**Kick-off: remote control toy humanoid robot**

Our retail customers want a robot figure for children of five and up, one that plays back their own voice and seems to walk. We plan 60,000 a year. The shelf price is 60 euros, so the factory cost must stay under 16 euros.

**Size.** It stands 280 mm tall, is at most 180 mm wide with its arms at its sides, and weighs at most 750 g with cells.

**Movement.** It must glide, turn and give the look of walking on hard indoor floors, at 0.2 m/s or more on fresh cells. It mustn't fall over when it starts or stops. It mustn't overheat when a child holds it still.

**Play.** The head and arms must take poses and hold them. Either hand must also hold our existing dish accessory: 15 g, with a peg of 4.9 by 4.3 mm, 6 mm long. Children will force the arms past their travel; allow for 30 N at the hand.

**Functions.** It obeys our existing 38 kHz infrared handset, records and replays speech, and answers claps. Its eyes show green normally and red while recording.

**Supply.** 4.5 V from three AA cells (IEC LR6). The cell cover must need a tool and leave no loose small parts when it is open.

**Standards.** EN 71-1 and EN 62115.

**Our shop.** We mould plastic toys and assemble them by hand. We have no paint line, yet the figure is white, black and red, and the colours mustn't rub off. Our toolroom can't build moulds with more than two side actions.

Please come back with a layout, the loads worked through, and an honest list of what still needs testing.

## Design

**What the brief means in newtons**

- Weight at the limit: 0.75 kg × 9.81 = 7.4 N.
- Starting: I ramp to 0.22 m/s in a quarter of a second, about 0.9 m/s². That takes 0.75 × 0.9 = 0.68 N.
- Dish on a straight arm: 0.015 × 9.81 × 0.1055 m = 0.016 N m at the shoulder.
- A forced arm: 30 N × 105.5 mm = 3.2 N m at the shoulder, and 30 N × 67 mm = 2.0 N m at the elbow.

**Feet that roll, legs that seem to step**

1. *Wheels in the boots, not true walking.* To stand on one leg, a walker's hip must hold 7.4 N × 31 mm = 0.23 N m. Rolling needs 0.68 N × 13 mm = 9 mN m for both feet together. Each boot gets its own motor: together they glide, against each other they turn, and in alternating pulses they push one boot ahead of the other.

2. *A parallelogram in each leg.* A rigid leg pinned at the hip would tilt its boot. At 10 degrees, one end of the 58 mm wheelbase would lift 10 mm. So the boot hangs on the thigh and on an acetal link 19 mm behind it, and the sole stays flat. The thigh is 43 mm between pivots, so each foot moves 43 × sin 10° = 7.5 mm each way.

3. *A rocker between the thighs.* With free hips, the body would sink to one end of its swing. The rocker sends one leg back as the other goes forward. An 8 N spring offsets the weight that parts the legs, and a slotted sensor finds the straight stance.

**The drive inside a boot**

4. *Three spur stages, 8:32, 10:40 and 10:38, or 60.8 to 1.* Two stages of 4 would run free at 1.1 m/s, and the controller would have to hold the motor at a fifth of its speed. With three, the 13,100 rpm motor gives 0.29 m/s free, held to 0.22.

| Per boot | Needed | Available |
|---|---|---|
| Wheel torque | 4.4 mN m plus friction | 33 rated, 51 at the current limit |
| Wheel speed | 147 rpm | 162 rpm controlled |

   At the limit the last mesh carries 51 mN m / 9.5 mm = 5.4 N over 3.2 mm of acetal tooth. The 2.5 mm steel axle runs in greased holes of the ABS case.

5. *26 mm driven wheels.* The gear case reaches 11.7 mm below the axle, so 23 mm wheels would let it scrape. These leave 1.3 mm.

6. *Current limited to 0.4 A.* The motor draws 1 A at stall on 4.5 V, so it has 4.5 ohms. Held still, it turns 0.4² × 4.5 = 0.7 W into heat.

**Arms that hold a pose without motors**

7. *Friction joints, moved by hand.* A 17 g motor on each of the eleven arm and neck axes would add 187 g to an estimated 595 g and break the mass limit. Motors in the shoulders and elbows alone would raise the count from two to six, which works against the cost aim. Neck, shoulder, swivel and wrist each squeeze a 1.5 mm O-ring into 1.2 mm of room, for about 0.15 N m. Elbow and ball squeeze one between two faces. A raised arm, at an estimated 40 g centred 60 mm out, needs 0.04 × 9.81 × 0.06 + 0.016 = 0.04 N m with the dish.

8. *Shoulder balls 48 mm from the middle.* At the least lift, 10 degrees, the hand's outer face stands 48 + 104.5 sin 10° + 14 cos 10° = 80 mm out, within the 90 allowed.

**Cells, voice and eyes**

9. *Cells in a backpack.* The shoulder journals end 16.3 mm from the middle, so a 50.5 mm cell can't lie between them. Behind their stop rings only about 10 mm is left for a 14.5 mm cell. The weight behind is why the driven axle sits far back in the boot.

10. *A captive door screw.* Its 1.7 mm neck slides in a 1.9 mm hole that the 2.3 mm thread won't slip through.

11. *Sound and light.* The speaker plays through the back, and the microphone sits in a silicone cup in the chest. A green and a red lamp belong behind each eye, under a smoked visor; the model has their board but not the lamps yet. The infrared receiver looks through a window in the chest.

**Colour without paint**

12. *Each colour is its own moulding.* Shells are ABS, mostly 1.8 mm thick, parted so that most open straight. The ear pod needs two slides; the boot halves, neck post and shoulder ball need one each. At 60,000 a year moulds pay, where printing each shell wouldn't.

**How the pieces are made**

- Shells, trim, soles and gear cases: injection moulded ABS, with draft and with posts for 2.3 mm thread-forming screws.
- Visor and infrared window: moulded PC.
- Gears, wheels, leg links and rocker: moulded acetal.
- Tyres: moulded TPE. Microphone cup: silicone.
- Axles and shafts: cold-headed steel wire. Cell contacts: stamped steel. Springs: coiled spring steel.
- Circuit boards: etched FR4. Eye diffuser: die-cut PET film.
- Bought: motors, cells, speaker, microphone, switch, sensors, connectors, O-rings, clips, straight pins and screws.

**Leads**

- Two run from each motor through the leg to a socket in the pelvis, with slack for the swing.
- Three pass the hollow neck. The arms carry none.
- Cells, switch and speaker share one six-way plug, seated through a hatch in the closed torso.

**Assembly and service**

1. Fit motor, axle and gears in each case; close it; press on the wheels.
2. Screw the case into the sole and close the boot round thigh and link.
3. Close the pelvis round rocker, spring, sensor and link shaft. Add the waist band, hip shaft and hip cheeks, plug in each leg, slide it on and clip it.
4. Build the arms, head and backpack.
5. Lay board, hips, head and arms in the torso front; plug in and close.
6. Add the backpack, cells and door.

A thigh panel unscrews to reach the hip clip. The backpack's screws lie under the cells.

**Check against the brief**

- Height: met, 280 mm. Width: met, about 160 mm.
- Mass: 595 g estimated; to be weighed.
- Speed: 0.22 m/s calculated; to be tested. At 3 V even the free speed is only 0.196 m/s.
- Gliding, turning and the walking look: provided; to be tested.
- Not falling over: the front wheels should stay on the floor up to about 1.6 m/s², an estimate, and the ramp takes 0.9; to be tested. Stopping, also at 0.9, tips it forward instead: the front wheels are placed so that it should stand on a 10 degree slope with both arms out and the dish in a hand, which equals 9.81 × tan 10° = 1.7 m/s²; also to be tested.
- Held foot: 0.7 W; its temperature is to be tested.
- Poses with the dish: enough torque by calculation at the 0.15 N m joints; elbow, ball and wear to be tested. The palm's socket is a push fit for the peg; to be tried.
- 30 N at the hand: not met. The elbow's stop sees about 26 MPa. With the arm forced up at full lift, the shoulder journal's 10 mm groove sees 3.9 N m / 92 mm³ = 42 MPa, about ABS's yield. Fore and aft it is worse, because the journal is split in two halves. If they slide on each other, they offer only 39 mm³ together, and 3.9 N m gives 100 MPa. Before release for mould making the shoulder journals must become thicker and hold 30 N at the hand. This is the first thing to test. A groove of about 14.5 mm would bring the two halves down to 30 MPa. The room for the larger bearings, O-rings and stop rings has to be worked out, because the side panel's upper peg stands close above the bearing. The model doesn't have the thicker journals yet.
- Handset, speech, claps and eye colours: room, leads, receiver, microphone and speaker provided; the eyes' lamps and the boards' circuits and software are still to be detailed and tested.
- Three AA cells at 4.5 V: met. Cell cover: it needs a screwdriver; whether its captive screw always stays in the door is to be tested.
- EN 71-1 and EN 62115: to be tested.
- No paint, no colour that rubs off: met, each moulding is coloured right through. At most two side actions: met, the ear pod's two are the most.
- Cost: not costed; parts, moulds and assembly must be priced against the 16 euros before release. Two motors, hand-posed arms, plain bearings and timed moves serve it; 73 tapping screws work against it.

Three more weak spots stay open. Without encoders, unequal motors make it veer: the controller must get a trim for each motor, or the boots encoders. Only gear friction holds it on a slope; whether it must stand on one is a question for you. And 1.3 mm under the case rules out deep carpet.

design.py (build123d, millimetres) builds the pieces and their assembly, and ends with product, the parts list, where each made piece names the folder of its shop programs. Its other words: bodies: what moves as one, the first standing still; joins: how the copies of a body hold; joints: a tree, each at 0 in the pose drawn; stops: copies that meet at the end of a range; loops: pins that close a linkage; couples: gears, screws, belts and cables; rolls: how it runs on the floor; springs: their two ends; cables: drawn only; order: each copy with the way it comes from, and how far; show: about six seconds of the product at work; along: threaded on before the wire is fixed; yearly: how many are made in a year; spec: the ratings, loads, sizes and flows of such a product; turn: leaves its place by turning; drives: what moves each axis; tools: tool points with their payload. Part 1 of 4:

FILE: design.py
"""James, a 280 mm infrared toy humanoid: moulded ABS shells, a geared motor in each boot, arms and head posed by hand.
The robot faces -y and its left is +x. Limbs are drawn for the left side, hanging straight."""
import math
from bisect import bisect
from functools import cache
from itertools import accumulate

from build123d import *


# ---------------------------------------------------------------- moulding
WALL = 1.8
DRAFT, RIB_DRAFT, PIN_DRAFT, SKIN_DRAFT = 1, 0.7, 0.6, 2
GLUE = 0.05  # bond line of cemented trim
RELIEF = 0.7  # height of raised panels
LEAD_IN, CRUSH = 0.4, 0.04  # chamfer at the mouth of a bore; what a crush rib gives when the screws are drawn

# Screwed joints for 2.3 mm thread-forming screws, each with two diameters of thread or more
SCREW_D, LONG_SCREW, SHORT_SCREW = 2.3, 8, 6
PILOT_D, CLEAR_D, POST_D, WELL_D, WELL_BOSS_D = 1.8, 2.5, 4.6, 4.9, 7.3
SEAT, SPIGOT = 1.6, 1.2  # plastic under a head; how far a post enters its socket
DOWEL_D, DOWEL_BOSS_D, DOWEL_LENGTH = 1.8, 3.8, 2.5

# The friction pivot of neck, shoulders, swivels and wrists: its O-ring is squeezed 20 % and holds about 0.15 N m
JOURNAL_D, BEARING_D, PIVOT_BORE, FLANGE_D = 12.2, 12.4, 5, 14.4
RING_BORE, RING_CORD, RING_GROOVE = 10, 1.5, 2
BEARING_LENGTH, PAD, END_PLAY = 3.3, 5.2, 0.15
KEYS, KEY_WIDTH, KEY_REACH = (0, 180), 4.5, 9
STOP_RIBS = (4.5, 8.2)  # from and to, off the axis
HORN = 3

# ---------------------------------------------------------------- skeleton
TORSO_Y, HEAD_Y, PACK_Y = 1, -5, 30  # parting planes
NECK_Z = 225
SHOULDER = (48, TORSO_Y, 202)
SWIVEL_Z, ELBOW_Z, WRIST_Z = -17, -38.5, -47  # under the ball, under the ball, under the elbow
LEG_X, HIP_Y, HIP_Z, KNEE_Z, LINK_Y = 31, 12, 130, 87, 31
HIP, KNEE = (HIP_Y, HIP_Z), (HIP_Y, KNEE_Z)
LINK_TOP, LINK_FOOT = (LINK_Y, HIP_Z), (LINK_Y, KNEE_Z)

# Ranges from the straight stance, with forward, outward and bending positive
NECK_RANGE, PITCH_RANGE, LIFT_RANGE, SWIVEL_RANGE, ELBOW_RANGE, WRIST_RANGE, SWING = (-20, 20), (-30, 90), (10, 100), (-60, 60), (0, 90), (-30, 30), 10
PITCH, LIFT, SWIVEL, ELBOW, WRIST = {1: -24, -1: 1}, {1: 11, -1: 11}, {1: 0, -1: 0}, {1: 74, -1: 70}, {1: 12, -1: 8}
STRIDE = 7

# ---------------------------------------------------------------- head
# x, chin, crown, depth in front of and behind the seam
HEAD = ((0, 225.3, 280, 33, 30.5), (10, 225.6, 278.7, 31.5, 29), (19, 226.8, 274.8, 27, 25.5), (25, 229, 269.5, 21.5, 21), (29.5, 232.5, 263, 15.5, 16))
VISOR = ((10, 229.3, 40), (18.9, 230.6, 1.5), (19.7, 250, 80), (19, 271, 1.5), (10, 274.6, 25))
VISOR_RIM, VISOR_FLANGE = 1.6, (21.3, 240.5, 252.5, -20.3)  # flange: half width, bottom, top, back
VISOR_BLUNTING = ((-13.6, 260, 280), (-20.6, 220, 240))  # of its upper and lower edge: y in the middle, from and to z
HEAD_SCREWS = tuple((s * 23.6, z) for s in (1, -1) for z in (238, 261))
HEAD_JOINT = -3
HEAD_FLOOR = 228.5
NECK_BLOCK = (7.2, HEAD_Y - TORSO_Y, 6.4)  # half width, front, back
NECK_SLIT = 1.3  # the eyes' finished lead is laid into the post through it
EAR_X, EAR_Z, EAR_ANGLE, EAR_PEG = 29.5, 247.5, 45, 6
EAR_POST_D, EAR_NECK, EAR_HEAD = 9.6, WALL + 0.25, 1.5  # the helmet's halves close on the square neck, between the pod's post and its head
# along the fin, half width, height
EAR = ((-15.5, 3, 3.5), (-13, 8.6, 6), (-7.5, 13.8, 8.2), (0, 15.7, 9.2), (10, 13.2, 8.4), (20, 9, 7), (27.5, 5.5, 6), (30, 2.5, 4))
EAR_RING_D, EAR_RING_TOP, EAR_BUTTON_D = 16.5, 11, 10
EYE_X, EYE_Z, EYE_D, EYE_FRONT = 10, 249.5, 8, -22.5
EYE_BOARD, EYE_BOARD_Y, EYE_SCREW_X, MASK_EAR = (53, 15), -7.5, 23.6, 1.5
BOARD_THICKNESS, BOARD_RADIUS = 1.6, 2
MASK_Y = EYE_BOARD_Y - BOARD_THICKNESS - MASK_EAR
EYES = tuple((s * EYE_X, EYE_Z) for s in (1, -1))
DIFFUSER = (2 * EYE_X + EYE_D + 2.6, EYE_D + 2.6, 0.3)

# ---------------------------------------------------------------- torso
# z, half width, depth in front of and behind the seam, fullness of the chest
TORSO = ((154, 21.5, 14, 21.5, 2.4), (160, 24.5, 16.5, 23, 2.4), (165, 28.5, 19, 23.3, 2.3), (172, 32.5, 24, 23.5, 2.2), (181, 36, 28.5, 23.5, 2.1),
         (190, 36.5, 29.7, 23.5, 2.1), (200, 34.5, 28, 23.5, 2.2), (210, 32, 24.3, 22.5, 2.3), (218, 29, 18.5, 20, 2.5), (222, 27, 14, 17, 2.7), (224, 24, 10, 13, 2.8))
NECK_COLLAR = ((28, 221), (25.5, 223), (25, NECK_Z - 0.35))
ARMHOLE_X = 24.5
STOP_RING_D, STOP_EAR, STOP_RIB = 22.4, (2.5, 13.2), (11.6, 13.1)  # the ears' half width and reach; the ribs that hold them, from and to
STOP_RING_X = (ARMHOLE_X - PAD - HORN, ARMHOLE_X - PAD - 0.25)
ARMHOLE = ((50, 216), (27.5, 216, 2.5), (ARMHOLE_X, 209, 10), (ARMHOLE_X, 192, 12), (31, 179.5, 9), (50, 178))
PANEL_FACE = ((52, 220), (24, 220), (24, 214.7), (28.5, 214.7), (26.2, 209, 10), (26.2, 192, 12), (32.7, 181.2, 9), (52, 179.7))
PANEL_PEGS = ((188, 23.6, 27.4), (212.7, 23.9, 26.8))  # z, tip, root
CHEST_HEM = ((45, 140), (45, 160.3), (15, 160.3, 8), (8, 166.5, 4))
BELLY_PLATE = ((9, 168.5, 4), (16, 164.5, 4), (27.5, 167, 2), (19.5, 190.5, 1), (11, 189.5, 3), (6, 184.5, 4))
BELLY_CREST = ((11, 175.5, 1.5), (15, 178, 1), (9.5, 186, 1.5), (5.5, 183.5, 3))
TRIM = ((5, 210.3, 1), (10.8, 195, 1), (17.8, 195.7, 2), (20, 208, 40), (23, 222.3, 1), (16.5, 222.8, 1), (13.5, 216, 10))
TRIM_RIDGE = ((11.8, 195.9, 0.5), (17, 196.5, 1.2), (19.2, 208.1, 39), (21.9, 221.4, 0.5), (19.5, 221.6, 0.5), (15.5, 208, 20))
TRIM_PEGS = ((15, 199.5), (10.5, 210))
BUTTON, BUTTON_TILT, BUTTON_RING_D, BUTTON_D = (0, -28.6, 198), 13, 14, 8
WINDOW_Z, WINDOW, WINDOW_FACE, WINDOW_THICKNESS = 180, (9.4, 4.4), -31.4, 2
RECEIVER, RECEIVER_LENS_D = (-2.5, 2.5, WINDOW_Z - 2.5, WINDOW_Z + 4.45), 4  # Vishay Minicast case, pins up
RECEIVER_Y, RECEIVER_DEPTH = WINDOW_FACE + WINDOW_THICKNESS + RECEIVER_LENS_D / 2 + 0.1, 2.8  # its lens lies against the window and sees 35 degrees up and 55 to each side
MICROPHONE, MIC_SEAT_Y = (-12.3, 192.3), -23.5
WAIST_FLOOR = (168.6, 170.1)
CRUSH_RIB_X, CRUSH_RIB_Y = 12, {-1: 11.8, 1: 18.6}  # where the ribs under the floor press on the waist band
TORSO_SCREWS, TORSO_JOINT = tuple((s * x, z) for s in (1, -1) for x, z in ((12, 215.2), (23.5, 176))), -4
MAIN_BOARD, MAIN_BOARD_Y, MAIN_BOARD_Z = (33, 40), -13, 192
BOARD_HOLES = tuple((s * 13.5, t * 16.5) for s in (1, -1) for t in (1, -1))
# JST sockets on the main board, by their place on it
TWO_WAY = {"left motor": (-5.5, -15.5), "right motor": (5.5, -15.5), "microphone": (13.2, -3)}
THREE_WAY = {"eyes": (0, 16.5), "hip sensor": (-12.2, -9.6), "receiver": (12.2, -9.6)}
PACK_SOCKET, PACK_WAYS = (0, 0), 6
JST = {"PH": (2, 0.95, 4.5, 6, 8), "XH": (2.5, 1.2, 5.75, 7, 9.8)}  # pitch, end wall, depth, socket's height, mated height
LEAD_D, SUPPLY_LEAD_D = 0.9, 1.2  # 28 and 24 AWG
# The backpack's one plug passes a slot in its base, and a finger seats it through a hatch in the closed torso
HARNESS_SLOT, HARNESS_HATCH = (-11, 11, 183, 192, 2), (-13.5, 13.5, 180.5, 204, 4)

# ---------------------------------------------------------------- backpack
# z, half width, depth behind the seam, fullness
PACK = ((154.5, 29, 13, 3.5), (158, 34.5, 18, 4), (168, 36, 21.5, 4), (205, 36, 22.5, 4), (222, 34.5, 21.5, 3.6), (233, 29, 17, 3.2), (238.5, 19, 11, 3))
PACK_BASE_DEPTH, PACK_BACK = 5, 23.5
PACK_HOUSING = ((32, 160, 3), (32, 222, 8))
PACK_GROOVE = (2.5, 0.6)  # width and depth, round the seam
PACK_SCREWS, PACK_JOINT = tuple((s * x, z) for s in (1, -1) for x, z in ((15, 174.5), (19.5, 199))), 2
BASE_SCREWS, BASE_JOINT = ((20, 167), (-20, 208)), -1.5  # they close the wired backpack before it goes on the robot
BAY, BAY_FLOOR = (-28, 28, 164, 209, 1), 6.6  # for three IEC LR6 (AA) cells, 14.5 x 50.5 at most
CELL_PITCH, CELL_D, CELL_LENGTH = 15, 14.3, 50.3
CELL_Z, CELL_Y = tuple((BAY[2] + BAY[3]) / 2 + k * CELL_PITCH for k in (-1, 0, 1)), BAY_FLOOR + 7.2
CONTACT, CONTACT_WIDTH, CONTACT_HEIGHT, CONTACT_TAB = 0.4, 11, 14.8, 5
CONTACT_GUARD, CONTACT_BARB = 0.9, 0.15  # the ribs pass a plus pip of 1 mm and keep a reversed cell off the contact; the barbs bite into them
TAB_HOLE, TAB_HOLE_D = (0, 1.7 - CONTACT_TAB), 1
# The door's screw is captive: its neck slides in a hole that its thread won't slip through, and is long enough for the thread to leave the post first
DOOR_SCREW_LENGTH, DOOR_NECK_D, DOOR_NECK = 14, 1.7, 8.3
DOOR, DOOR_SCREW, DOOR_HOOKS = (-30, 30, BAY[2], 211), (0, 214), (-14, 14)
SWITCH, SWITCH_SCREWS, SWITCH_SCREW_D, SWITCH_TRAVEL, SWITCH_Y = (17, 216.5), 15, 2, 3, 16.5
SPEAKER, SPEAKER_D, SPEAKER_HEIGHT, SPEAKER_SCREW_X, SPEAKER_CLAMP = (0, 218.5), 28, 4.1, 19.5, 1.4
GRILLE = tuple((x, 225, 231) for x in (-9, -6, -3, 0, 3, 6, 9))
# Each contact: the end wall that it lies on, the height of its middle, and its width. The cells lie in series, the lowest with its plus to the left.
SINGLE_CONTACTS = ((-1, CELL_Z[0], CONTACT_WIDTH), (1, CELL_Z[2], CONTACT_WIDTH))
BRIDGE_CONTACTS = ((1, CELL_Z[0] + CELL_PITCH / 2, CONTACT_WIDTH + CELL_PITCH), (-1, CELL_Z[2] - CELL_PITCH / 2, CONTACT_WIDTH + CELL_PITCH))
SWITCH_POSTS = tuple((SWITCH[0] + s * SWITCH_SCREWS / 2, SWITCH[1]) for s in (1, -1))
CELL_SPRING = (5.5, 0.5, 2 * (BAY[1] - CONTACT) - CELL_LENGTH)  # outer diameter, wire, fitted length

# ---------------------------------------------------------------- pelvis
# z, front, back, half width, fullness in front and behind
PELVIS = ((121, -9, 27, 12, 5, 5), (123.5, -12.3, 30, 13.4, 5, 5), (130, -13.5, 31, 13.7, 4, 5), (141.5, -13.8, 30.5, 13.7, 3.2, 5), (146.5, -14.5, 28.5, 16.3, 2.6, 4),
          (151.5, -15.3, 26, 21.5, 2.2, 3.4), (156, -15, 24.6, 23.7, 2.1, 3.2), (163, -14, 24.3, 23.7, 2.1, 3.2))
WAIST_CUT = ((-30, 143.5), (3, 160, 6), (45, 160), (45, 175), (-30, 175))
CROTCH_PLATE = ((-20, 124.5), (-8, 124.5, 1), (-11, 130, 6), (-9.5, 137, 6), (2, 146, 20), (20, 150), (20, 158), (2, 157.5), (-20, 146.5))
CROTCH_SEAM = 135
WAIST = ((148, -12.6, 20.6, 19.4, 2.3, 3), (168.1, -13.6, 21.2, 20.2, 2.3, 3))
WAIST_TOP, BUCKLE = 168, ((5.8, 153.5, 4), (7.8, 180))
WAIST_NECK, WAIST_LIP = (9.5, 7), 2.5  # half width and depth
PELVIS_SCREWS, PELVIS_JOINT = ((-4.3, 137.5), (19, 149)), -1
HIP_SHAFT_D, HIP_BORE, HIP_BOSS_D = 4, 4.25, 7.2
CHEEK = ((-2.5, 124, 3), (4, 120.5, 5), (10, 111, 3), (33, 111, 4), (37, 133, 5), (22, 141.6, 8), (4, 141, 5), (1.5, 133, 3))
CHEEK_X, CHEEK_PEGS = (13.8, 18.1), ((8, 137), (22, 126))
LINK_SHAFT_D, LINK_SHAFT_END, LINK_SHAFT_COLLAR, LINK_SLEEVE_D = 5, 35, (7, 1.6), 8.4  # it carries 140 N on each link at 200 MPa
HIP_SOCKET, HIP_SOCKET_X, PLUG_HOLE_D = (20.5, 136), 7.6, 8  # each leg plugs into the side of the closed pelvis; the hole passes a PH plug
ROCKER_Y, ROCKER_ARM, ROCKER_THICKNESS, ROCKER_TAIL, TRUNNION_D = 2, 8.3, 3.6, 9, 3.6
FORK_ROOT, FORK_HEIGHT, TAIL_TAB = 5, 5.9, 1.4  # the tab is thin enough for the spring's hook
DRIVE_PIN, DRIVE_PIN_D, DRIVE_PIN_TIP, DRIVE_PIN_LENGTH, DRIVE_PIN_SEAT = (ROCKER_Y, HIP_Z), 3.5, 5.8, 23, 9.5
DRIVE_PIN_TAPER, DRIVE_PIN_END_D, DRIVE_PIN_PRESS = 7, 3.35, 0.04  # past its knurl it tapers as its moulded seat does, and so bears all along it
# A flag on the rocker cuts the beam of a slotted sensor at the straight stance
FLAG, BEAM = (-5.8, -2.9, 11.4), (ROCKER_Y + (TAIL_TAB - ROCKER_THICKNESS) / 2, HIP_Z + 9.6)  # edges and top; y and z
SENSOR, SENSOR_GAP, SENSOR_X = (4.8, 5.5, 2.6), (3.5, 3), FLAG[0] - 4.05  # Sharp GP1S094: its case, its slot, and the place of its base
SPRING_POST, SPRING_PIN_D, SPRING_D, SPRING_WIRE = (BEAM[0], 153.3), 2.2, 3.4, 0.5
SPRING_ENDS = (ROCKER_TAIL + 0.85, SPRING_POST[1] - SPRING_PIN_D / 2 - 0.1)
CENTRING_SPRING = (SPRING_D, SPRING_WIRE, SPRING_ENDS[1] - HIP_Z - SPRING_ENDS[0])

# ---------------------------------------------------------------- legs
# z, front, back, half width, fullness in front and behind
THIGH = ((97.3, -3, 26, 10.5, 3.4, 3.4), (100, -5, 29.5, 11.8, 3.4, 3.4), (108, -7.5, 35, 12.5, 3.4, 3.6), (122, -8, 38, 12.5, 3.6, 4.5), (135, -6, 38, 12.5, 3.6, 4.5),
         (143, -1, 33, 12, 3.4, 3.6), (148, 5, 26, 10, 3, 3), (150, 10, 20, 7, 3, 3))
THIGH_FLAT = 7.4
THIGH_PAD = ((1, 117.6), (-5.4, 120.5, 0.8), (-5.4, 131, 0.8), (1, 135))
THIGH_PANEL = ((101, -3, 27, 3, 3, 3), (108, -5.8, 32.5, 4.6, 3, 3), (122, -6.6, 36, 5, 3, 3), (134, -4.8, 36, 5, 3, 3), (142, 0.3, 31.5, 4.2, 3, 3), (146.5, 6, 24.5, 2.6, 3, 3))
PANEL_GROOVES, THIGH_PANEL_PEGS = (112, 123, 134), ((20, 113), (22, 137))
PANEL_SCREW, PANEL_SEAT = (23.5, 128.5), 2.4  # the panel comes off to reach the hip's clip
THIGH_SCREWS, THIGH_JOINT = ((7, 110), (10, 140.5)), -1.5
KNEE_TONGUE_D, KNEE_GAP, KNEE_SLEEVE_D, KNEE_DISC_D, KNEE_FACE, KNEE_JOINT = 16, 9.2, 8, 19, 13.5, 4.5
LINK_THICKNESS, LINK_EYE_D, LINK_BOSS_D, LINK_PIN_D, LINK_PIN_LENGTH = 3.6, 8.6, 7.5, 4, 20
BOOT = ((6, -38.5, 56.5, 27.3, 3.2, 7), (20, -39.5, 56.2, 27.3, 3.2, 7), (29, -39, 54.8, 26.7, 3, 6.8), (34.5, -35, 53.9, 26.2, 2.9, 6.5), (39.5, -27, 53, 25.6, 2.9, 6),
        (43.5, -17.5, 52.5, 25.2, 3, 6), (47, -19.5, 52, 25.2, 2.9, 6), (55, -24.5, 50.5, 25.2, 2.7, 5.5), (58, -29, 50, 25.2, 2.6, 5.5), (68, -29.7, 47.5, 24.3, 2.5, 5),
        (79, -25, 44, 22, 2.7, 4.5), (86, -19.5, 40, 20, 3, 4), (90, -15.5, 37, 18.3, 3.3, 4))
COLLAR = ((85, -15.5, 16, 15.3, 4, 4), (94.2, -8.7, 16, 13.7, 4, 4))
SADDLE = ((-0.5, 105), (-0.5, 76, 11), (20, 76, 9), (26, 82, 3), (64, 82), (64, 105))
KNEE_CHEEK = ((-3, 72), (-3, 93), (10, 93), (21, KNEE_Z), (34.5, KNEE_Z), (34.5, 72))
KNEE_SLOT = ((1.5, 70), (35.5, 70), (35.5, 102), (-0.9, 102), (-0.9, 84.5), (1.5, 78.5))
BOOT_HEM = ((-60, -5), (70, -5), (70, 16), (52, 16, 2), (48, 12, 2), (-5, 12, 6), (-27, 24.5, 25), (-60, 32))
SHIN_GUARD = ((-40, 56.5), (-11.5, 56.5, 2), (-14.5, 69, 30), (-10, 86, 1), (-40, 86))
CALF_PLATE = ((20, 48, 2), (33, 49, 10), (46, 38), (64, 38), (64, 79), (27, 79, 2), (21, 73, 6), (9, 72.5, 1), (11, 61, 20))
TOE_CAP = ((-50, 15), (-24, 15), (-23.5, 27, 8), (-13, 37, 6), (-3, 38.5, 0.5), (-17, 42), (-50, 42))
ANKLE, ANKLE_RING_D, ANKLE_FACE, ANKLE_CAP_D = (28, 30), 30, 28.2, 24
BOOT_SCREWS, BOOT_JOINT = ((-21.8, 68.5), (-8.5, 31), (37, 66)), -8
SOLE = ((1.8, -23, 55, 26.5, 3.3, 8), (6, -32, 57.7, 27.5, 3.3, 8), (14, -38.5, 58.6, 28.3, 3.3, 8), (23, -41, 58.9, 28.6, 3.2, 8), (33, -41.4, 59.2, 28.9, 3.2, 8))
SOLE_WALL, TOE_GROOVES = 2.5, (3.2, 9.6, 16, 21.5)
SIDE_RIBS, SIDE_RIBS_Y = ((10, 0.4), (7.5, 0.8), (5, 1.2)), (-6, 46)  # top and depth of each step along the sole's sides
WELT_STEPS = ((2.9, 0.25), (1.4, 0.5))  # width and height of the two beads along the toe's upper edge
SOLE_SCREWS, SOLE_JOINT = tuple((s * 21, y) for s in (1, -1) for y in (-6, 15)), 16
CLIP_X, CLIP_THICKNESS, CLIP_GROOVE_D = LEG_X + THIGH_FLAT + 0.2, 0.6, 3.2  # DIN 6799 size 3.2
HIP_SHAFT_END = CLIP_X + 1.9

# ---------------------------------------------------------------- foot drive
MODULE, SHIFT, MESH_PLAY = 0.5, 0.3, 0.1
LONG_TOOTH = 0.1  # modules more on a wheel's teeth, which keeps a pair in mesh when the bores' play parts them
STAGES = ((8, 32), (10, 40), (10, 38))
RATIO = math.prod(wheel / pinion for pinion, wheel in STAGES)
WHEEL_D, HUB_D, WHEEL_WIDTH, TYRE_STRETCH = 26, 21, 5.5, 0.025
DRIVE_Y, AXLE_Z = 37, WHEEL_D / 2  # as far back as the heel allows: the idlers stay down up to 1.6 m/s2
IDLER_Y, IDLER_D = -21, 20  # far enough forward to stand at 10 degrees with its cells in, both arms out and 15 g in a hand
DRIVE_TRACK, IDLER_TRACK = 17, 8.5  # inner faces of the wheels
AXLE_D, GEAR_PIN_D, GEAR_PIN_LENGTH, PRESS = 2.5, 2, 12, 0.05
AXLE_BORE, GEAR_BORE, PIN_SEAT_D = AXLE_D + 0.15, GEAR_PIN_D + 0.12, GEAR_PIN_D + 0.03
HUB_DEPTH = 4.6  # a wheel is pressed on until the axle meets the floor of its hub
GEAR_SEAT_D, AXLE_COLLAR = 3, (4, 0.7)  # the output gear passes over a wheel's knurl, and is pressed against the collar
TRAIN_ANGLE = 110  # the shafts lie on one line that leans forward from the axle
CASE_FACE, CASE_PLATE, LID_FLOOR, LID_WALL, CASE_HALF_WIDTH = -6, 1.5, -14, 1.2, 12.1
MOTOR_D, MOTOR_FLATS, MOTOR_LENGTH, MOTOR_FACE = 20, 15.1, 25, -4.3  # 130-size can
MOTOR_NOSE_D, MOTOR_TAIL_D, MOTOR_SHAFT_END = 6, 10, MOTOR_FACE - 9.4  # its two bosses lie in bores of case and cap, with 0.1 of play
CUP_END, CAP_FACE, CAP_WALL = 2, 14, 1.3
CASE_LUGS, LUG_Z = ((1, 4), (1, 44.5)), (10.2, 12)  # these only keep the gearbox in the sole
CASE_FORKS = (-9, 51.5)  # the sole's forks, which set the case's plate
CASE_PADS, CASE_PAD_Z = ((IDLER_Y - 3, IDLER_Y + 3), (47.5, 53.2)), 24  # the boot's ribs stand on these two pads of the case
# From the axle up: output gear, second gear, first gear, motor
SHAFT_ALONG = (0, *accumulate(MODULE * sum(stage) / 2 + MESH_PLAY for stage in reversed(STAGES)))
CASE_SCREWS, CASE_DOWELS = ((4, -15), (SHAFT_ALONG[3], 15), (SHAFT_ALONG[3], -15)), ((16, 14.4), (22, -14.4))  # along and across the train
IDLER = (IDLER_Y, IDLER_D / 2)
NEAR_PLANE, FAR_PLANE, GEAR_WIDTH = CASE_FACE - 0.6, CASE_FACE - 4.4, 2.7  # the wheels' faces toward the motor
PIN_END = LID_FLOOR - 1.4
MOTOR_END = MOTOR_FACE + MOTOR_LENGTH
DRIVE_AXLE_LENGTH, IDLER_AXLE_LENGTH = (2 * (track + HUB_DEPTH) for track in (DRIVE_TRACK, IDLER_TRACK))
MOTOR_TORQUE, STALL_TORQUE, MOTOR_RPM, GEAR_EFFICIENCY = 0.00078, 0.003, 13100, 0.7  # torques in N m and the speed without load, on 4.5 V
STALL_CURRENT, SHUNT = 1, 0.5
CURRENT_LIMIT = 0.2 / SHUNT  # the driver chops at 0.2 V on the shunt: a jammed motor takes 0.7 W
TOP_SPEED = 220  # mm/s; the controller ramps to it and from it in a quarter of a second, at 0.9 m/s2

# ---------------------------------------------------------------- arms
SOCKET_D, SOCKET_FLAT, STUB_D, DISC_D, SLOT_WIDTH = 33, 14, 19.4, 14.5, 11.8
BALL_D, BALL_NECK_D, BALL_COLLAR = 26, 11, (15.6, -15.8)
BALL_FLAT, BALL_HUB_D, BALL_CORE_D, BALL_BORE = 7.6, 10.6, 19.2, 6.4
LIFT_AXIS, LIFT_JOINT, STUB_SCREW, STUB_JOINT = (0, 0), -7, (-17.2, 0), SPIGOT
HOOD_KEY, HOOD_FACE = 7.5, 17.5
# x, bottom, top, half depth
HOOD = ((-23, -22, 22.5, 12), (-18.5, -22, 24, 14.3), (-13, -22, 24.5, 16), (-4, -22, 23.7, 17.3), (5, -22, 21, 17), (13, -22, 17, 15.2))
HOOD_EDGE = ((-18.5, 27), (-18.5, 8, 8), (-7.5, -9.8, 8), (8.6, -9.8, 8), (8.4, 3, 10), (5.5, 11, 6), (9.5, 19), (9.5, 27))
# z, half depth, half width
BICEPS = ((-30.4, 7, 7.8), (-28, 9.3, 9.7), (-24.5, 10.7, 10.7), (-19.5, 10.7, 10.7), (SWIVEL_Z, 9.6, 9.8))
BICEPS_PAD, BICEPS_PAD_X, BICEPS_DOWELS = (-6.5, 6.5, -28.5, -18, 2), 12.8, ((6, -27.4), (-6, -27.4))
ELBOW_AT, ELBOW_WEB = (0, ELBOW_Z), (-5.2, 5.2, ELBOW_Z + 3, ELBOW_Z + 9.3)
BICEPS_RIB = (-11.1, 11.1, -26.4, -21, 0.8)
ELBOW_D, ELBOW_GAP, ELBOW_FACE, TONGUE_D, TONGUE_NOTCH_D = 15, 3.6, {1: 11, -1: 9}, 15.6, 12
ELBOW_PIN_D, ELBOW_JOINT, ELBOW_STOP, TONGUE_ROOT = 7, 0.7, 6, 15  # stop and tongue bear 30 N at the hand at under 30 MPa
ELBOW_SEAT_D, ELBOW_RING_ROOM = 10.5, 1.15  # at elbow and ball a screw squeezes an O-ring 23 % between two faces
# z, top, bottom, outer and inner half width
FOREARM = ((-44.6, -13.5, 19, 16, 13.5), (-41, -15, 21.5, 17.2, 14.3), (-30, -16, 23.3, 18.5, 15), (-18, -16, 23.5, 19.2, 15), (-10, -15.3, 22.3, 19.2, 14.3), (-2, -14, 19, 18.5, 12.5))
FOREARM_REAR = ((-25, -13.6), (32, -2.7), (32, 6), (-25, 6))
FOREARM_PLATE, PLATE_EDGE = (-25, -6, -41.5, -13.5), {1: 10.5, -1: 8.5}
FOREARM_GUARD = {1: ((32, -6.5), (11, -8.5, 2), (11, -26, 30), (4, -42, 1), (32, -42)), -1: ((32, -6.5), (12, -8.5, 2), (12, -26, 30), (10, -42, 1), (32, -42))}
FOREARM_SCREW, FOREARM_DOWELS, CUFF_D = (3.7, -33), ((-9, -18), (16, -14)), 26
# z under the wrist, half height, depth of back and palm
HAND = ((-21, 10, 10.5, 8), (-17, 12, 12.5, 10), (-9, 12.7, 12.5, 11), (-4, 12, 11.3, 10.7), (-END_PLAY, 10.7, 10.3, 10.3))
GRIP = ((-20, -30), (4, -30), (4, -13.5, 2), (-20, -10.5))
FOREARM_JOINT, HAND_JOINT = 4, -SPIGOT
HAND_SCREW, HAND_PLATES = (3.5, -5.3), (((-8.5, 9, -20.3, -6.5, 2), 13.2), ((-5, 6, -19, -9.5, 1.5), 14))
PALM_SOCKET, PALM_SOCKET_DEPTH = (-6.5, -1.5, -16, -6.5), 4.2  # a peg of 4.9 x 4.3 x 6 is a push fit on the rib that closes it
FINGER_ROOT, FINGER_PITCH, FINGER_BEVEL = (5, 8), 5.6, 0.6
# The fingers' tang is cemented in the hand's back: between two rebated cheeks, and against the wall that closes the grip
TANG_HALF_WIDTH, TANG_END, TANG_LEDGE, TANG_CHEEK = 6, GRIP[2][1] + 0.2, 0.8, 1.2
FINGERS = ((4.2, -21.1), (9, -21.1), (8.3, -26.5, 1), (5.8, -28.6, 0.5), (4.6, -30.6, 1), (-4, -32, 1), (-12, -28.3, 0.9), (-12.8, -25.4, 0.9), (-10.6, -24.4, 0.9), (-3.6, -27.6, 1), (2, -26.7, 1.5), (4, -24.5, 1))
THUMB = ((-6.2, -4.6), (-11.5, -4.6), (-14.9, -7.6, 1.5), (-17.4, -16, 1), (-16.8, -20, 1), (-13.4, -24.6, 0.6), (-11.6, -23.4, 0.6), (-13, -17.5, 1), (-11.4, -10.5, 1), (-11.2, -8.9), (-6.2, -8.9))
THUMB_Y = (-9.5, -3.5)


# ---------------------------------------------------------------- solids that the pieces are built from
X, Y, Z = Vector(1, 0, 0), Vector(0, 1, 0), Vector(0, 0, 1)
ADD, CUT, KEEP = Mode.ADD, Mode.SUBTRACT, Mode.INTERSECT


def slope(degrees):
    return math.tan(math.radians(degrees))


def polar(radius, degrees, centre=(0, 0)):
    return (centre[0] + radius * math.cos(math.radians(degrees)), centre[1] + radius * math.sin(math.radians(degrees)))


def spot(axis, u, v, h):
    """The point at height h along an axis; u and v are the other two coordinates, in the order x, y, z."""
    return Vector(*{"x": (h, u, v), "y": (u, h, v), "z": (u, v, h)}[axis])


def flipped(corners, side=-1):
    return [(side * p[0], *p[1:]) for p in corners]


def both_sides(half):
    """An outline that is symmetric about u = 0, from the corners of its one half."""
    return [*half, *flipped(half[::-1])]


def rect(u0, u1, v0, v1, radius=0):
    return [(u0, v0, radius), (u1, v0, radius), (u1, v1, radius), (u0, v1, radius)]


def outline(axis, corners, h, grow=0):
    """A closed wire through corners (u, v) or (u, v, radius), moved outward by grow."""
    points = [Vector(c[0], c[1]) for c in corners]
    hand = math.copysign(1, sum(a.cross(b).Z for a, b in zip(points, points[1:] + points[:1])))
    ways = [(b - a).normalized() for a, b in zip(points, points[1:] + points[:1])]
    bends = []
    for k, (point, corner) in enumerate(zip(points, corners)):
        come, go = ways[k - 1], ways[k]
        turn = hand * math.atan2(come.cross(go).Z, come.dot(go))
        out = (come + go).normalized().cross(Z) * hand
        point += out * (grow / math.cos(turn / 2))
        radius = max(corner[2] + math.copysign(1, turn) * grow, 0.1) if len(corner) > 2 and corner[2] else 0
        run, sag = radius * abs(math.tan(turn / 2)), math.copysign(radius * (1 / math.cos(turn / 2) - 1), turn)
        bends.append([spot(axis, p.X, p.Y, h) for p in ((point - come * run, point - out * sag, point + go * run) if radius else (point,))])
    edges = []
    for bend, following in zip(bends, bends[1:] + bends[:1]):
        edges += [Edge.make_three_point_arc(*bend)] if len(bend) > 1 else []
        edges.append(Edge.make_line(bend[-1], following[0]))
    return Wire(edges)


def prism(axis, corners, start, end, grow=0, draft=DRAFT):
    """An outline drawn from start to end along an axis; it narrows toward end by its draft."""
    base = outline(axis, corners, start, grow)
    if not draft:
        return Solid.extrude(Face(base), spot(axis, 0, 0, end - start))
    return Solid.make_loft([base, outline(axis, corners, end, grow - slope(draft) * abs(end - start))], ruled=True)


def turned(axis, at, profile):
    """A solid of revolution from (diameter, height) pairs, about the line along an axis through at."""
    across = Vector(*{"x": (0, 0.6, 0.8), "y": (0.6, 0, 0.8), "z": (0.8, 0.6, 0)}[axis])
    ring = [(0, profile[0][1])] * bool(profile[0][0]) + list(profile) + [(0, profile[-1][1])] * bool(profile[-1][0])
    section = Face(Wire.make_polygon([spot(axis, *at, h) + across * (d / 2) for d, h in ring]))
    return Solid.revolve(section, 360, Axis(spot(axis, *at, 0), spot(axis, 0, 0, 1)))


def rod(axis, at, d, start, end, draft=0):
    """A pin, boss or bore of diameter d at start; it narrows toward end by its draft."""
    return turned(axis, at, [(d, start), (d - 2 * slope(draft) * abs(end - start), end)])


def mouth(axis, at, d, level, side, size=LEAD_IN):
    """The lead-in chamfer of a bore that opens toward side."""
    return turned(axis, at, [(d + 2 * size + 0.1, level + side * 0.05), (d - 0.2, level - side * (size + 0.1))])


def dome(axis, at, d, start, rise):
    """A spherical cap on a base of diameter d."""
    across = Vector(*{"x": (0, 0.6, 0.8), "y": (0.6, 0, 0.8), "z": (0.8, 0.6, 0)}[axis])
    foot, top = spot(axis, *at, start), spot(axis, *at, start + rise)
    rim = foot + across * (d / 2)
    arc = Edge.make_tangent_arc(top, across, rim)
    return Solid.revolve(Face(Wire([arc, Edge.make_line(rim, foot), Edge.make_line(foot, top)])), 360, Axis(foot, top - foot))


def block(x0, x1, y0, y1, z0, z1):
    return Solid.make_box(abs(x1 - x0), abs(y1 - y0), abs(z1 - z0), Plane((min(x0, x1), min(y0, y1), min(z0, z1))))


def fair(rows, count=240):
    """Rows at close steps, on curves that pass through the given ones and never overshoot them."""
    steps = [math.hypot(b[0] - a[0], max(abs(v - u) for u, v in zip(a[1:4], b[1:4]))) for a, b in zip(rows, rows[1:])]
    rates = [[(v - u) / h for u, v in zip(a, b)] for a, b, h in zip(rows, rows[1:], steps)]
    slopes = [rates[0], *([2 * p * q / (p + q) if p * q > 0 else 0 for p, q in zip(a, b)] for a, b in zip(rates, rates[1:])), rates[-1]]
    marks, out = [0, *accumulate(steps)], []
    for i in range(count + 1):
        k = min(bisect(marks, marks[-1] * i / count), len(steps)) - 1
        t, h = (marks[-1] * i / count - marks[k]) / steps[k], steps[k]
        out.append([(1 + 2 * t) * (1 - t) ** 2 * a + t * (1 - t) ** 2 * h * p + t * t * (3 - 2 * t) * b + t * t * (t - 1) * h * q
                    for a, b, p, q in zip(rows[k], rows[k + 1], slopes[k], slopes[k + 1])])
    return out


def between(rows, column, value):
    """The row at which a rising column has this value."""
    k = min(max(bisect([r[column] for r in rows], value), 1), len(rows) - 1)
    t = min(max((value - rows[k - 1][column]) / (rows[k][column] - rows[k - 1][column]), 0), 1)
    return [a + (b - a) * t for a, b in zip(rows[k - 1], rows[k])]


def stations(rows, inset):
    """Evenly spaced rows of the surface that lies inset under the given one."""
    fine, sunk = fair(rows), []
    first, last = fine[0][0], fine[-1][0]
    for row in fine:
        s = first + inset + (row[0] - first) * (last - first - 2 * inset) / (last - first)
        near = [(r, math.copysign(math.sqrt(inset ** 2 - (r[0] - s) ** 2), inset)) for r in fine if abs(r[0] - s) < abs(inset)] + [(between(fine, 0, s), inset)]
        least, most = (min, max) if inset >= 0 else (max, min)
        sunk.append([s, most(r[1] + d for r, d in near), least(r[2] - d for r, d in near), least(r[3] - d for r, d in near), *between(fine, 0, s)[4:]])
    run = [0, *accumulate(math.hypot(b[0] - a[0], max(abs(v - u) for u, v in zip(a[1:4], b[1:4]))) for a, b in zip(sunk, sunk[1:]))]
    marked, count = [[m, *r] for m, r in zip(run, sunk)], max(36, round(run[-1] / 1.2))
    table = [between(marked, 0, run[-1] * i / (count - 1))[1:] for i in range(count)]
    for _ in range(3):
        table[1:-1] = [[(u + 2 * v + w) / 4 for u, v, w in zip(*three)] for three in zip(table, table[1:], table[2:])]
    return table


@cache
def hull(rows, axes, side=1, inset=0, draft=SKIN_DRAFT):
    """One half of a sculpted body, from its parting plane outward, or the surface inset under it.
    axes: along, across and depth. A row is (along, across from, across to, depth, fullness of the two corners, crest):
    fullness 2 is an ellipse and 6 nearly square; crest is the share of the width at which it is deepest."""
    table = stations([(*r, 0.5)[:7] for r in rows], inset)
    count = len(table)
    lean, grid = slope(draft), []
    for k, (s, a0, a1, depth, n0, n1, crest) in enumerate(table):
        top, tilt, quarters = a0 + (a1 - a0) * crest, lean * (1 - 2 * k / (count - 1)), []
        for rim, power in ((a0, n0), (a1, n1)):
            turns = [(i / 60) ** 2 * (3 - i / 30) * math.pi / 2 for i in range(61)]
            rises = [(math.sin(t) ** (2 / power) * depth, abs(math.cos(t)) ** (2 / power)) for t in turns]
            fine = [(top + (rim - top - math.copysign(min(lean * b, abs(rim - top) / 2), rim - top)) * f, b) for b, f in rises]
            stretch = max(1, abs(rim - top) / (2.5 * depth))  # keeps enough points on the rim of a shallow body
            run = [0, *accumulate(math.hypot(q[0] - p[0], stretch * (q[1] - p[1])) for p, q in zip(fine, fine[1:]))]
            quarters.append([between([[m, *p] for m, p in zip(run, fine)], 0, run[-1] * i / 16)[1:] for i in range(17)])
        grid.append([Vector(*((s + tilt * b, a, b * side)[axes.index(c)] for c in "xyz")) for a, b in quarters[0] + quarters[1][-2::-1]])
    skin = Face.make_surface_from_array_of_points(grid, 0.04, min_deg=3, max_deg=3)
    along = lambda e: e.bounding_box().size.dot(spot(axes[2], 0, 0, 1))
    edges = sorted(skin.edges(), key=along)
    chords = [Edge.make_line(e @ 0, e @ 1) for e in edges[2:]]
    return Solid(Shell([skin, Face(Wire([*edges[:2], *chords])), *(Face(Wire([e, c])) for e, c in zip(edges[2:], chords))])).fix()


def tub(rows, inset=0):
    """A whole body along z, for pieces that leave their mould upward."""
    half = hull(rows, "zyx", 1, inset, 0)
    return half.fuse(half.mirror(Plane.YZ))


def clipped(body, *tools):
    return Part(body.intersect(Compound(tools)).solids())


def mirrored(piece, plane=Plane.YZ):
    with BuildPart() as part:
        add(piece)
        mirror(about=plane, mode=Mode.REPLACE)
    return part.part


# ---------------------------------------------------------------- screwed joints, dowels and pivots
# A joint's faces meet at level; side is the way to the screw's head.
def pilot(axis, at, level, side, depth):
    return rod(axis, at, PILOT_D, level + side * 0.2, level - side * depth, PIN_DRAFT)


def post(axis, at, level, side, reach=40):
    """The boss that a screw cuts its thread in, cored down to the wall."""
    return rod(axis, at, POST_D, level, level - side * reach, -RIB_DRAFT).cut(pilot(axis, at, level, side, reach + 1))


def well_boss(axis, at, level, side, end):
    return rod(axis, at, WELL_BOSS_D, level - side * SPIGOT, end, -DRAFT)


def well(axis, at, level, side, socket=SPIGOT, reach=45):
    """The socket for the post, the screw's hole, and the well that its head lies in."""
    steps = [(POST_D + 0.3, -socket - 0.1), (POST_D + 0.2, 0), (CLEAR_D, 0), (CLEAR_D, SEAT), (WELL_D, SEAT), (WELL_D + 2 * slope(RIB_DRAFT) * reach, reach)]
    return turned(axis, at, [(d, level + side * h) for d, h in steps])


def dowel_boss(axis, at, side):
    return rod(axis, at, DOWEL_BOSS_D, 0, side * 30, -RIB_DRAFT)


def dowel(axis, at, side):
    return turned(axis, at, [(DOWEL_D, side * 0.5), (DOWEL_D, side * (0.4 - DOWEL_LENGTH)), (DOWEL_D - 0.6, -side * DOWEL_LENGTH)])


def dowel_hole(axis, at, side):
    return rod(axis, at, DOWEL_D + 0.15, -side * 0.2, side * (DOWEL_LENGTH + 0.4))


def key(turn):
    return block(0, KEY_REACH + 1, -KEY_WIDTH / 2, KEY_WIDTH / 2, -2, PAD + HORN + 1).rotate(Axis.Z, turn)


def journal(place, root=1, horn=0):
    """A pivot's journal along +z, with its O-ring groove, its flange, and the two keys (along x) that end its travel."""
    near, far, flange = (BEARING_LENGTH - RING_GROOVE) / 2, (BEARING_LENGTH + RING_GROOVE) / 2, BEARING_LENGTH + END_PLAY
    steps = [(PIVOT_BORE, -root), (JOURNAL_D, -root), (JOURNAL_D, near - 0.05), (RING_BORE, near), (RING_BORE, far), (JOURNAL_D, far + 0.05), (JOURNAL_D, flange),
             (2 * KEY_REACH, flange + 0.15), (2 * KEY_REACH, PAD + horn - 0.2), (PIVOT_BORE, PAD + horn)]
    plan = pivot_hub(FLANGE_D, JOURNAL_D, PAD - 0.05).fuse(*map(key, KEYS))
    return clipped(turned("z", (0, 0), steps), plan).moved(place)


def pivot_hub(flange, horn, back):
    return turned("z", (0, 0), [(flange, -2), (flange, back), (horn, back + 0.1), (horn, PAD + HORN + 1)])


def pivot_bore(place, back):
    return rod("z", (0, 0), PIVOT_BORE, -back, PAD + HORN + 1).moved(place)


def bearing_bore(back):
    """The bore for a journal along +z, and the room behind it for its flange and keys."""
    pocket = 2 * KEY_REACH + 0.7
    return turned("z", (0, 0), [(BEARING_D, -0.6), (BEARING_D, BEARING_LENGTH), (pocket, BEARING_LENGTH + 0.16), (pocket, back)])


def bearing(place, travel, horn=0):
    """The bore for a journal, and the pocket that its flange and keys sweep between the stops."""
    sweeps = [Solid.make_cylinder(KEY_REACH + 1.5, PAD + HORN + 3, Plane((0, 0, -2)), travel[1] - travel[0]).rotate(Axis.Z, turn + travel[0]) for turn in KEYS]
    plan = pivot_hub(FLANGE_D + 0.5, JOURNAL_D + 0.5, PAD + 0.25).fuse(*sweeps, *(key(turn + end) for turn in KEYS for end in travel))
    return clipped(bearing_bore(PAD + horn + 0.5), plan).moved(place)


def bearing_pad(place, toward):
    """The thick wall that a bearing passes, and the ribs behind it that carry its stops, from the seam to the shell."""
    way = round(((place * Pos(Y)).position - place.position).dot(toward))
    sections = [rect(-9.6, 9.6, -5, BEARING_LENGTH + 0.25), *(rect(s * STOP_RIBS[0], s * STOP_RIBS[1], BEARING_LENGTH - 1, PAD) for s in (1, -1))]
    return [prism("y", section, -way, way * 35, draft=-PIN_DRAFT).moved(place) for section in sections]


def rib(axis, corners, side):
    """A rib that runs from the seam to the shell, and thickens toward it."""
    return prism(axis, corners, -side, side * 35, -slope(PIN_DRAFT), -PIN_DRAFT)


def half_space(axis, side):
    return block(*(v for c in "xyz" for v in ((0, side * 300) if c == axis else (-300, 300))))


def facing(origin, x, z):
    return Location(Plane(origin, x_dir=x, z_dir=z))


# ---------------------------------------------------------------- head, about its own seam
def helmet_body(side, inset=0):
    corners = (2.9, 2, 0.4) if side < 0 else (2.4, 2.2, 0.46)
    rows = [(x, chin, crown, front if side < 0 else back, *corners) for x, chin, crown, front, back in HEAD]
    return hull((*flipped(rows[:0:-1]), *rows), "xzy", side, inset)


def visor_opening(grow=0):
    return prism("y", both_sides(VISOR), -4, -40, grow, RIB_DRAFT)


def helmet_notches(side):
    """The openings on the seam: a diamond for each ear's peg, and a slot for the neck post."""
    half = (EAR_PEG + 0.15) / math.sqrt(2)
    ears = [prism("x", [(-half, EAR_Z), (0, EAR_Z - half), (half, EAR_Z), (0, EAR_Z + half)], s * 26.5, s * 31, draft=0) for s in (1, -1)]
    width, front, back = NECK_BLOCK
    return ears + [prism("y", rect(-width - 0.25, width + 0.25, 222, 230), -1, back - front + 0.1, draft=PIN_DRAFT)] * (side > 0)


def helmet_half(side, bosses):
    with BuildPart() as room:
        add(helmet_body(side, WALL))
        add([prism("y", rect(-10.5, 10.5, 222, HEAD_FLOOR), -side, side * 35, draft=-PIN_DRAFT), *bosses], mode=CUT)
    with BuildPart() as part:
        add(helmet_body(side))
        if side < 0:
            add(clipped(helmet_body(side, -0.5), visor_opening(VISOR_RIM)))
        add(room.part, mode=CUT)
        add(helmet_notches(side), mode=CUT)
    return part.part


@cache
def make_helmet_front():
    posts = [post("y", at, HEAD_JOINT, 1) for at in HEAD_SCREWS] + [post("y", (s * EYE_SCREW_X, EYE_Z), MASK_Y, 1) for s in (1, -1)]
    with BuildPart() as part:
        add(helmet_half(-1, posts))
        add(visor_opening(), mode=CUT)
    return part.part


@cache
def make_helmet_back():
    with BuildPart() as part:
        ties = [prism("y", rect(x, 1.4 * x, z - 2.6, z + 2.6), 0.8, 35, draft=-DRAFT) for x, z in HEAD_SCREWS]
        add(helmet_half(1, [*(well_boss("y", at, HEAD_JOINT, 1, 35) for at in HEAD_SCREWS), *ties]))
        add([well_boss("y", at, HEAD_JOINT, 1, 0) for at in HEAD_SCREWS])
        add([well("y", at, HEAD_JOINT, 1) for at in HEAD_SCREWS], mode=CUT)
    return part.part


def visor_flange():
    width, bottom, top, _ = VISOR_FLANGE
    return prism("y", rect(-width, width, bottom, top, 1), -4, -40)


@cache
def make_visor():
    with BuildPart() as part:
        add(clipped(helmet_body(-1, 0.1), visor_opening(-GLUE)))
        add(clipped(helmet_body(-1, WALL + 2 * GLUE), clipped(visor_flange(), block(-30, 30, VISOR_FLANGE[3], -40, 230, 270))))
        add(helmet_body(-1, WALL + 1.9), mode=CUT)
        add([prism("z", [(0, y), *both_sides([(10, y + 1), (22, y + 4.8), (22, 0)])], z0, z1, draft=0) for y, z0, z1 in VISOR_BLUNTING], mode=CUT)
    return part.part


def ear_body(inset=0):
    return hull(tuple((s, -w, w, h, 3.2, 3.2) for s, w, h in EAR), "zyx", 1, inset)


def ear_neck():
    return prism("x", rect(-EAR_PEG / 2, EAR_PEG / 2, -EAR_PEG / 2, EAR_PEG / 2), 0, -EAR_NECK, draft=0)


@cache
def make_ear_pod():
    end = -EAR_NECK - EAR_HEAD
    with BuildPart() as room:
        add(ear_body(WALL))
        add(rod("x", (0, 0), EAR_POST_D, 0, 12, -RIB_DRAFT), mode=CUT)
    with BuildPart() as part:
        add(ear_body())
        add(turned("x", (0, 0), [(EAR_RING_D, 7.8), (EAR_RING_D - 0.4, 9.7), (14.6, 9.9), (14.2, EAR_RING_TOP - 0.5), (12.6, EAR_RING_TOP)]))
        add(room.part, mode=CUT)
        add(ear_neck())
        add(turned("x", (0, 0), [(EAR_POST_D - 2 * LEAD_IN, -EAR_NECK), (EAR_POST_D, -EAR_NECK - LEAD_IN), (EAR_POST_D - 0.05, end)]))
        add([rod("x", (0, 0), 3.6, end - 0.4, 7.4, RIB_DRAFT), rod("x", (0, 0), EAR_BUTTON_D + 2 * GLUE, EAR_RING_TOP - 1.6, 13)], mode=CUT)
    return part.part


def make_ear_button():
    return turned("x", (0, 0), [(EAR_BUTTON_D - 0.6, 0), (EAR_BUTTON_D, 0.3), (EAR_BUTTON_D, 2.2), (EAR_BUTTON_D - 1.2, 2.9), (4, 3.1)])

def make_eye_mask():
    width, height = EYE_BOARD
    with BuildPart() as part:
        add(prism("y", rect(-width / 2, width / 2, EYE_Z - height / 2, EYE_Z + height / 2, 3), MASK_Y + MASK_EAR, MASK_Y))
        add([turned("y", at, [(EYE_D + 5, MASK_Y + 0.5), (EYE_D + 2.6, EYE_FRONT)]) for at in EYES])
        add([turned("y", at, [(EYE_D + 2.6, MASK_Y + 2), (EYE_D, EYE_FRONT - 0.1)]) for at in EYES], mode=CUT)
        add([rod("y", (s * EYE_SCREW_X, EYE_Z), CLEAR_D, 0, -20) for s in (1, -1)], mode=CUT)
        add(prism("y", rect(-3, 3, EYE_Z - 1.8, EYE_Z + 1.8, 0.5), 0, -20, draft=0), mode=CUT)  # clears the socket's pins
    return part.part


def make_eye_diffuser():
    with BuildPart() as part:
        with BuildSketch():
            SlotOverall(*DIFFUSER[:2])
        extrude(amount=DIFFUSER[2])
    return part.part


def bare_board(size, holes):
    with BuildPart() as part:
        with BuildSketch():
            RectangleRounded(*size, BOARD_RADIUS)
            with Locations(*holes):
                Circle(CLEAR_D / 2, mode=CUT)
        extrude(amount=BOARD_THICKNESS)
    return part.part


def make_eye_board():
    return bare_board(EYE_BOARD, [(s * EYE_SCREW_X, 0) for s in (1, -1)])


NECK_PIVOT = facing((0, 0, NECK_Z), X, -Z)


def neck_bore():
    return rod("z", (0, 0), PIVOT_BORE + 0.1, NECK_Z - PAD - 1.5, 233, PIN_DRAFT)


def make_neck_post():
    width, front, back = NECK_BLOCK
    with BuildPart() as part:
        add(journal(NECK_PIVOT, 0.25))
        for reach, lip in ((back, -4), (front, -3)):
            add(prism("y", rect(-width, width, NECK_Z + 0.1, HEAD_FLOOR + 0.6), 0, reach, draft=PIN_DRAFT))
            add(prism("y", rect(-width - 2, width + 2, HEAD_FLOOR + 0.15, HEAD_FLOOR + 1.8), 0, reach + lip, draft=PIN_DRAFT))
        add([neck_bore(), prism("y", rect(-NECK_SLIT / 2, NECK_SLIT / 2, NECK_Z - PAD - 1, 232), 0, 10, draft=-DRAFT)], mode=CUT)
    return part.part


# ---------------------------------------------------------------- torso, about its own seam
def torso_skin(side, inset=0):
    return hull(tuple((z, -w, w, *((front, n, n) if side < 0 else (back, n + 1, n + 1))) for z, w, front, back, n in TORSO), "zxy", side, inset)


def torso_body(side, inset=0):
    with BuildPart() as body:
        add(torso_skin(side, inset))
        if not inset:
            add(clipped(turned("z", (0, 0), [*NECK_COLLAR, (JOURNAL_D - 1, NECK_Z + 0.03)]), half_space("y", side)))
        add([prism("y", flipped(ARMHOLE, s), -side, side * 40, inset, -RIB_DRAFT) for s in (1, -1)], mode=CUT)
    return body.part


ARMHOLE_PIVOT = facing((ARMHOLE_X, 0, SHOULDER[2]), -Z, -X)


def torso_bearings():
    left = bearing_bore(PAD).moved(ARMHOLE_PIVOT)
    return [left, left.mirror(Plane.YZ), bearing(NECK_PIVOT, NECK_RANGE)]


def torso_notches():
    """The openings on the seam: three bearings, and the holes for the side panels' pegs."""
    return [*torso_bearings(), *(rod("x", (0, z), 3.25, s * (tip - 1.3), s * 28) for s in (1, -1) for z, tip, _ in PANEL_PEGS)]


def torso_hem(side):
    return prism("y", both_sides(CHEST_HEM if side < 0 else CHEST_HEM[:2]), -side, side * 35, draft=-PIN_DRAFT)


def armhole_ribs(side):
    """Behind each armhole: the pad that gives the wall its bearing length, and two thin ribs that are notched for the ears of the stop ring. In front they pass the main board."""
    (inner, outer), z = STOP_RING_X, SHOULDER[2]
    notch = prism("y", rect(inner - 0.1, outer + 0.1, z - 15, z + 15), -2 * side, side * STOP_EAR[0], draft=0)
    left = [rib("y", rect(inner - 1.8 if side > 0 else MAIN_BOARD[0] / 2 + 0.45, 28, *(z + t * h for h in STOP_RIB)), side).cut(notch) for t in (1, -1)]
    left.append(rib("y", rect(ARMHOLE_X - BEARING_LENGTH - 0.05, 28, z - 7.5, z + 7.5), side))
    return [*left, *(one.mirror(Plane.YZ) for one in left)]


def waist_floor(side):
    """The floor that the screws draw tight round the pelvis's neck. It wedges between the neck's lip and, by two crush ribs, the waist band."""
    width, depth = WAIST_NECK
    foot = WAIST_TOP - CRUSH + slope(PIN_DRAFT) * CRUSH_RIB_Y[side]
    slot = prism("y", rect(-width - 0.08, width + 0.08, 160, 180), -2 * side, side * (depth - CRUSH), draft=PIN_DRAFT)
    return [rib("y", rect(-40, 40, *WAIST_FLOOR), side).cut(slot), *(rib("y", rect(s * CRUSH_RIB_X - 0.6, s * CRUSH_RIB_X + 0.6, foot, WAIST_FLOOR[0] + 0.5), side) for s in (1, -1))]


def torso_half(side, outside, bosses):
    with BuildPart() as room:
        add(torso_body(side, WALL))
        add([*armhole_ribs(side), *bearing_pad(NECK_PIVOT, Y * side)], mode=CUT)
        add(waist_floor(side), mode=CUT)
        add(bosses, mode=CUT)
    with BuildPart() as part:
        add(torso_body(side))
        add(outside)
        add(room.part, mode=CUT)
        add(torso_hem(side), mode=CUT)
        add(torso_notches(), mode=CUT)
    return part.part


BUTTON_PLACE = Pos(*BUTTON) * Rot(-BUTTON_TILT, 0, 0)


def window_outline(grow=0):
    width, height = WINDOW[0] / 2 + grow, WINDOW[1] / 2 + grow
    return rect(-width, width, WINDOW_Z - height, WINDOW_Z + height, height - 0.1)


def trim_pegs(side, d, start, end):
    return [rod("y", (side * x, z), d, start, end, PIN_DRAFT) for x, z in TRIM_PEGS]


def chest_holes():
    button = turned("y", (0, 0), [(BUTTON_RING_D + 0.9, -2), (BUTTON_RING_D - 2.3, 4)]).moved(BUTTON_PLACE)
    return [button, rod("y", MICROPHONE, 2, -24, -35), *(peg for s in (1, -1) for peg in trim_pegs(s, 2.8, -32, -19))]


def receiver_openings():
    """The window's seat, the opening for the receiver's lens, and the pocket for its case with a notch for its pins."""
    seat = WINDOW_FACE + WINDOW_THICKNESS
    return [prism("y", window_outline(GLUE), seat, -35, draft=0), prism("y", rect(-3.4, 3.4, WINDOW_Z - 2.1, WINDOW_Z + 2.1, 1.6), RECEIVER_Y, seat - 0.1, draft=0),
            prism("y", rect(*RECEIVER), RECEIVER_Y, -20, GLUE, -DRAFT), prism("y", rect(-2.1, 2.1, RECEIVER[3] - 1, RECEIVER[3] + 3), RECEIVER_Y + 1.2, -20, draft=-DRAFT)]


def harness_hatch():
    return prism("y", rect(*HARNESS_HATCH), 17, 30, draft=-DRAFT)


@cache
def make_torso_front():
    plates = [clipped(torso_skin(-1, -height), prism("y", both_sides(plate), -6, -40)) for plate, height in ((BELLY_PLATE, 1.1), (BELLY_CREST, 2.1))]
    bezel = turned("y", (0, 0), [(BUTTON_RING_D + 5.5, 2.5), (BUTTON_RING_D + 2.6, -0.2), (BUTTON_RING_D + 1.4, -0.5)]).moved(BUTTON_PLACE)
    bosses = [post("y", at, TORSO_JOINT, 1) for at in TORSO_SCREWS] + [post("y", (x, MAIN_BOARD_Z + z), MAIN_BOARD_Y, 1) for x, z in BOARD_HOLES]
    mic_seat = turned("y", MICROPHONE, [(10.2, MIC_SEAT_Y + 4), (10.6, -32)]).cut(turned("y", MICROPHONE, [(8.1, MIC_SEAT_Y + 5), (8, MIC_SEAT_Y), (6, MIC_SEAT_Y), (5.8, -33)]))
    receiver_seat = prism("y", rect(*RECEIVER), RECEIVER_Y + RECEIVER_DEPTH + 0.4, -32, 1.3, -DRAFT)
    with BuildPart() as recesses:
        add([prism("y", flipped(TRIM, s), -2, -40, 0, -RIB_DRAFT) for s in (1, -1)])
        add(torso_skin(-1, RELIEF), mode=CUT)
    with BuildPart() as part:
        add(torso_half(-1, [plates[0].fuse(plates[1], bezel)], [*bosses, mic_seat, receiver_seat]))
        add(recesses.part, mode=CUT)
        add(chest_holes(), mode=CUT)
        add(receiver_openings(), mode=CUT)
    return part.part


@cache
def make_torso_back():
    shoulder, level = PACK_Y - PACK_BASE_DEPTH - TORSO_Y, PACK_Y + PACK_JOINT - TORSO_Y
    posts = [turned("y", at, [(7.6, 19.5), (7.4, shoulder), (POST_D + 0.17, shoulder), (POST_D, level)]) for at in PACK_SCREWS]

    def bosses(end):
        right = [well_boss("y", at, TORSO_JOINT, 1, end) for at in TORSO_SCREWS if at[0] < 0]
        return [*right, *(one.mirror(Plane.YZ) for one in right)]

    with BuildPart() as part:
        add(torso_half(1, posts, bosses(35)))
        add(bosses(0))
        add([*(well("y", at, TORSO_JOINT, 1) for at in TORSO_SCREWS), *(pilot("y", at, level, 1, 7.4) for at in PACK_SCREWS)], mode=CUT)
        add(harness_hatch(), mode=CUT)
    return part.part


def trim_outline():
    return prism("y", TRIM, -2, -40, -GLUE, PIN_DRAFT)


@cache
def make_chest_trim_left():
    with BuildPart() as part:
        add(clipped(torso_skin(-1, -RELIEF), trim_outline()))
        add(clipped(torso_skin(-1, -1.5), prism("y", TRIM_RIDGE, -2, -40, draft=PIN_DRAFT)))
        add(torso_skin(-1, RELIEF - 2 * GLUE), mode=CUT)
        add(clipped(torso_skin(-1), *trim_pegs(1, 2.7, -32, -20.3)))
    return part.part


def armhole():
    return prism("y", ARMHOLE, -35, 35, -GLUE, 0)
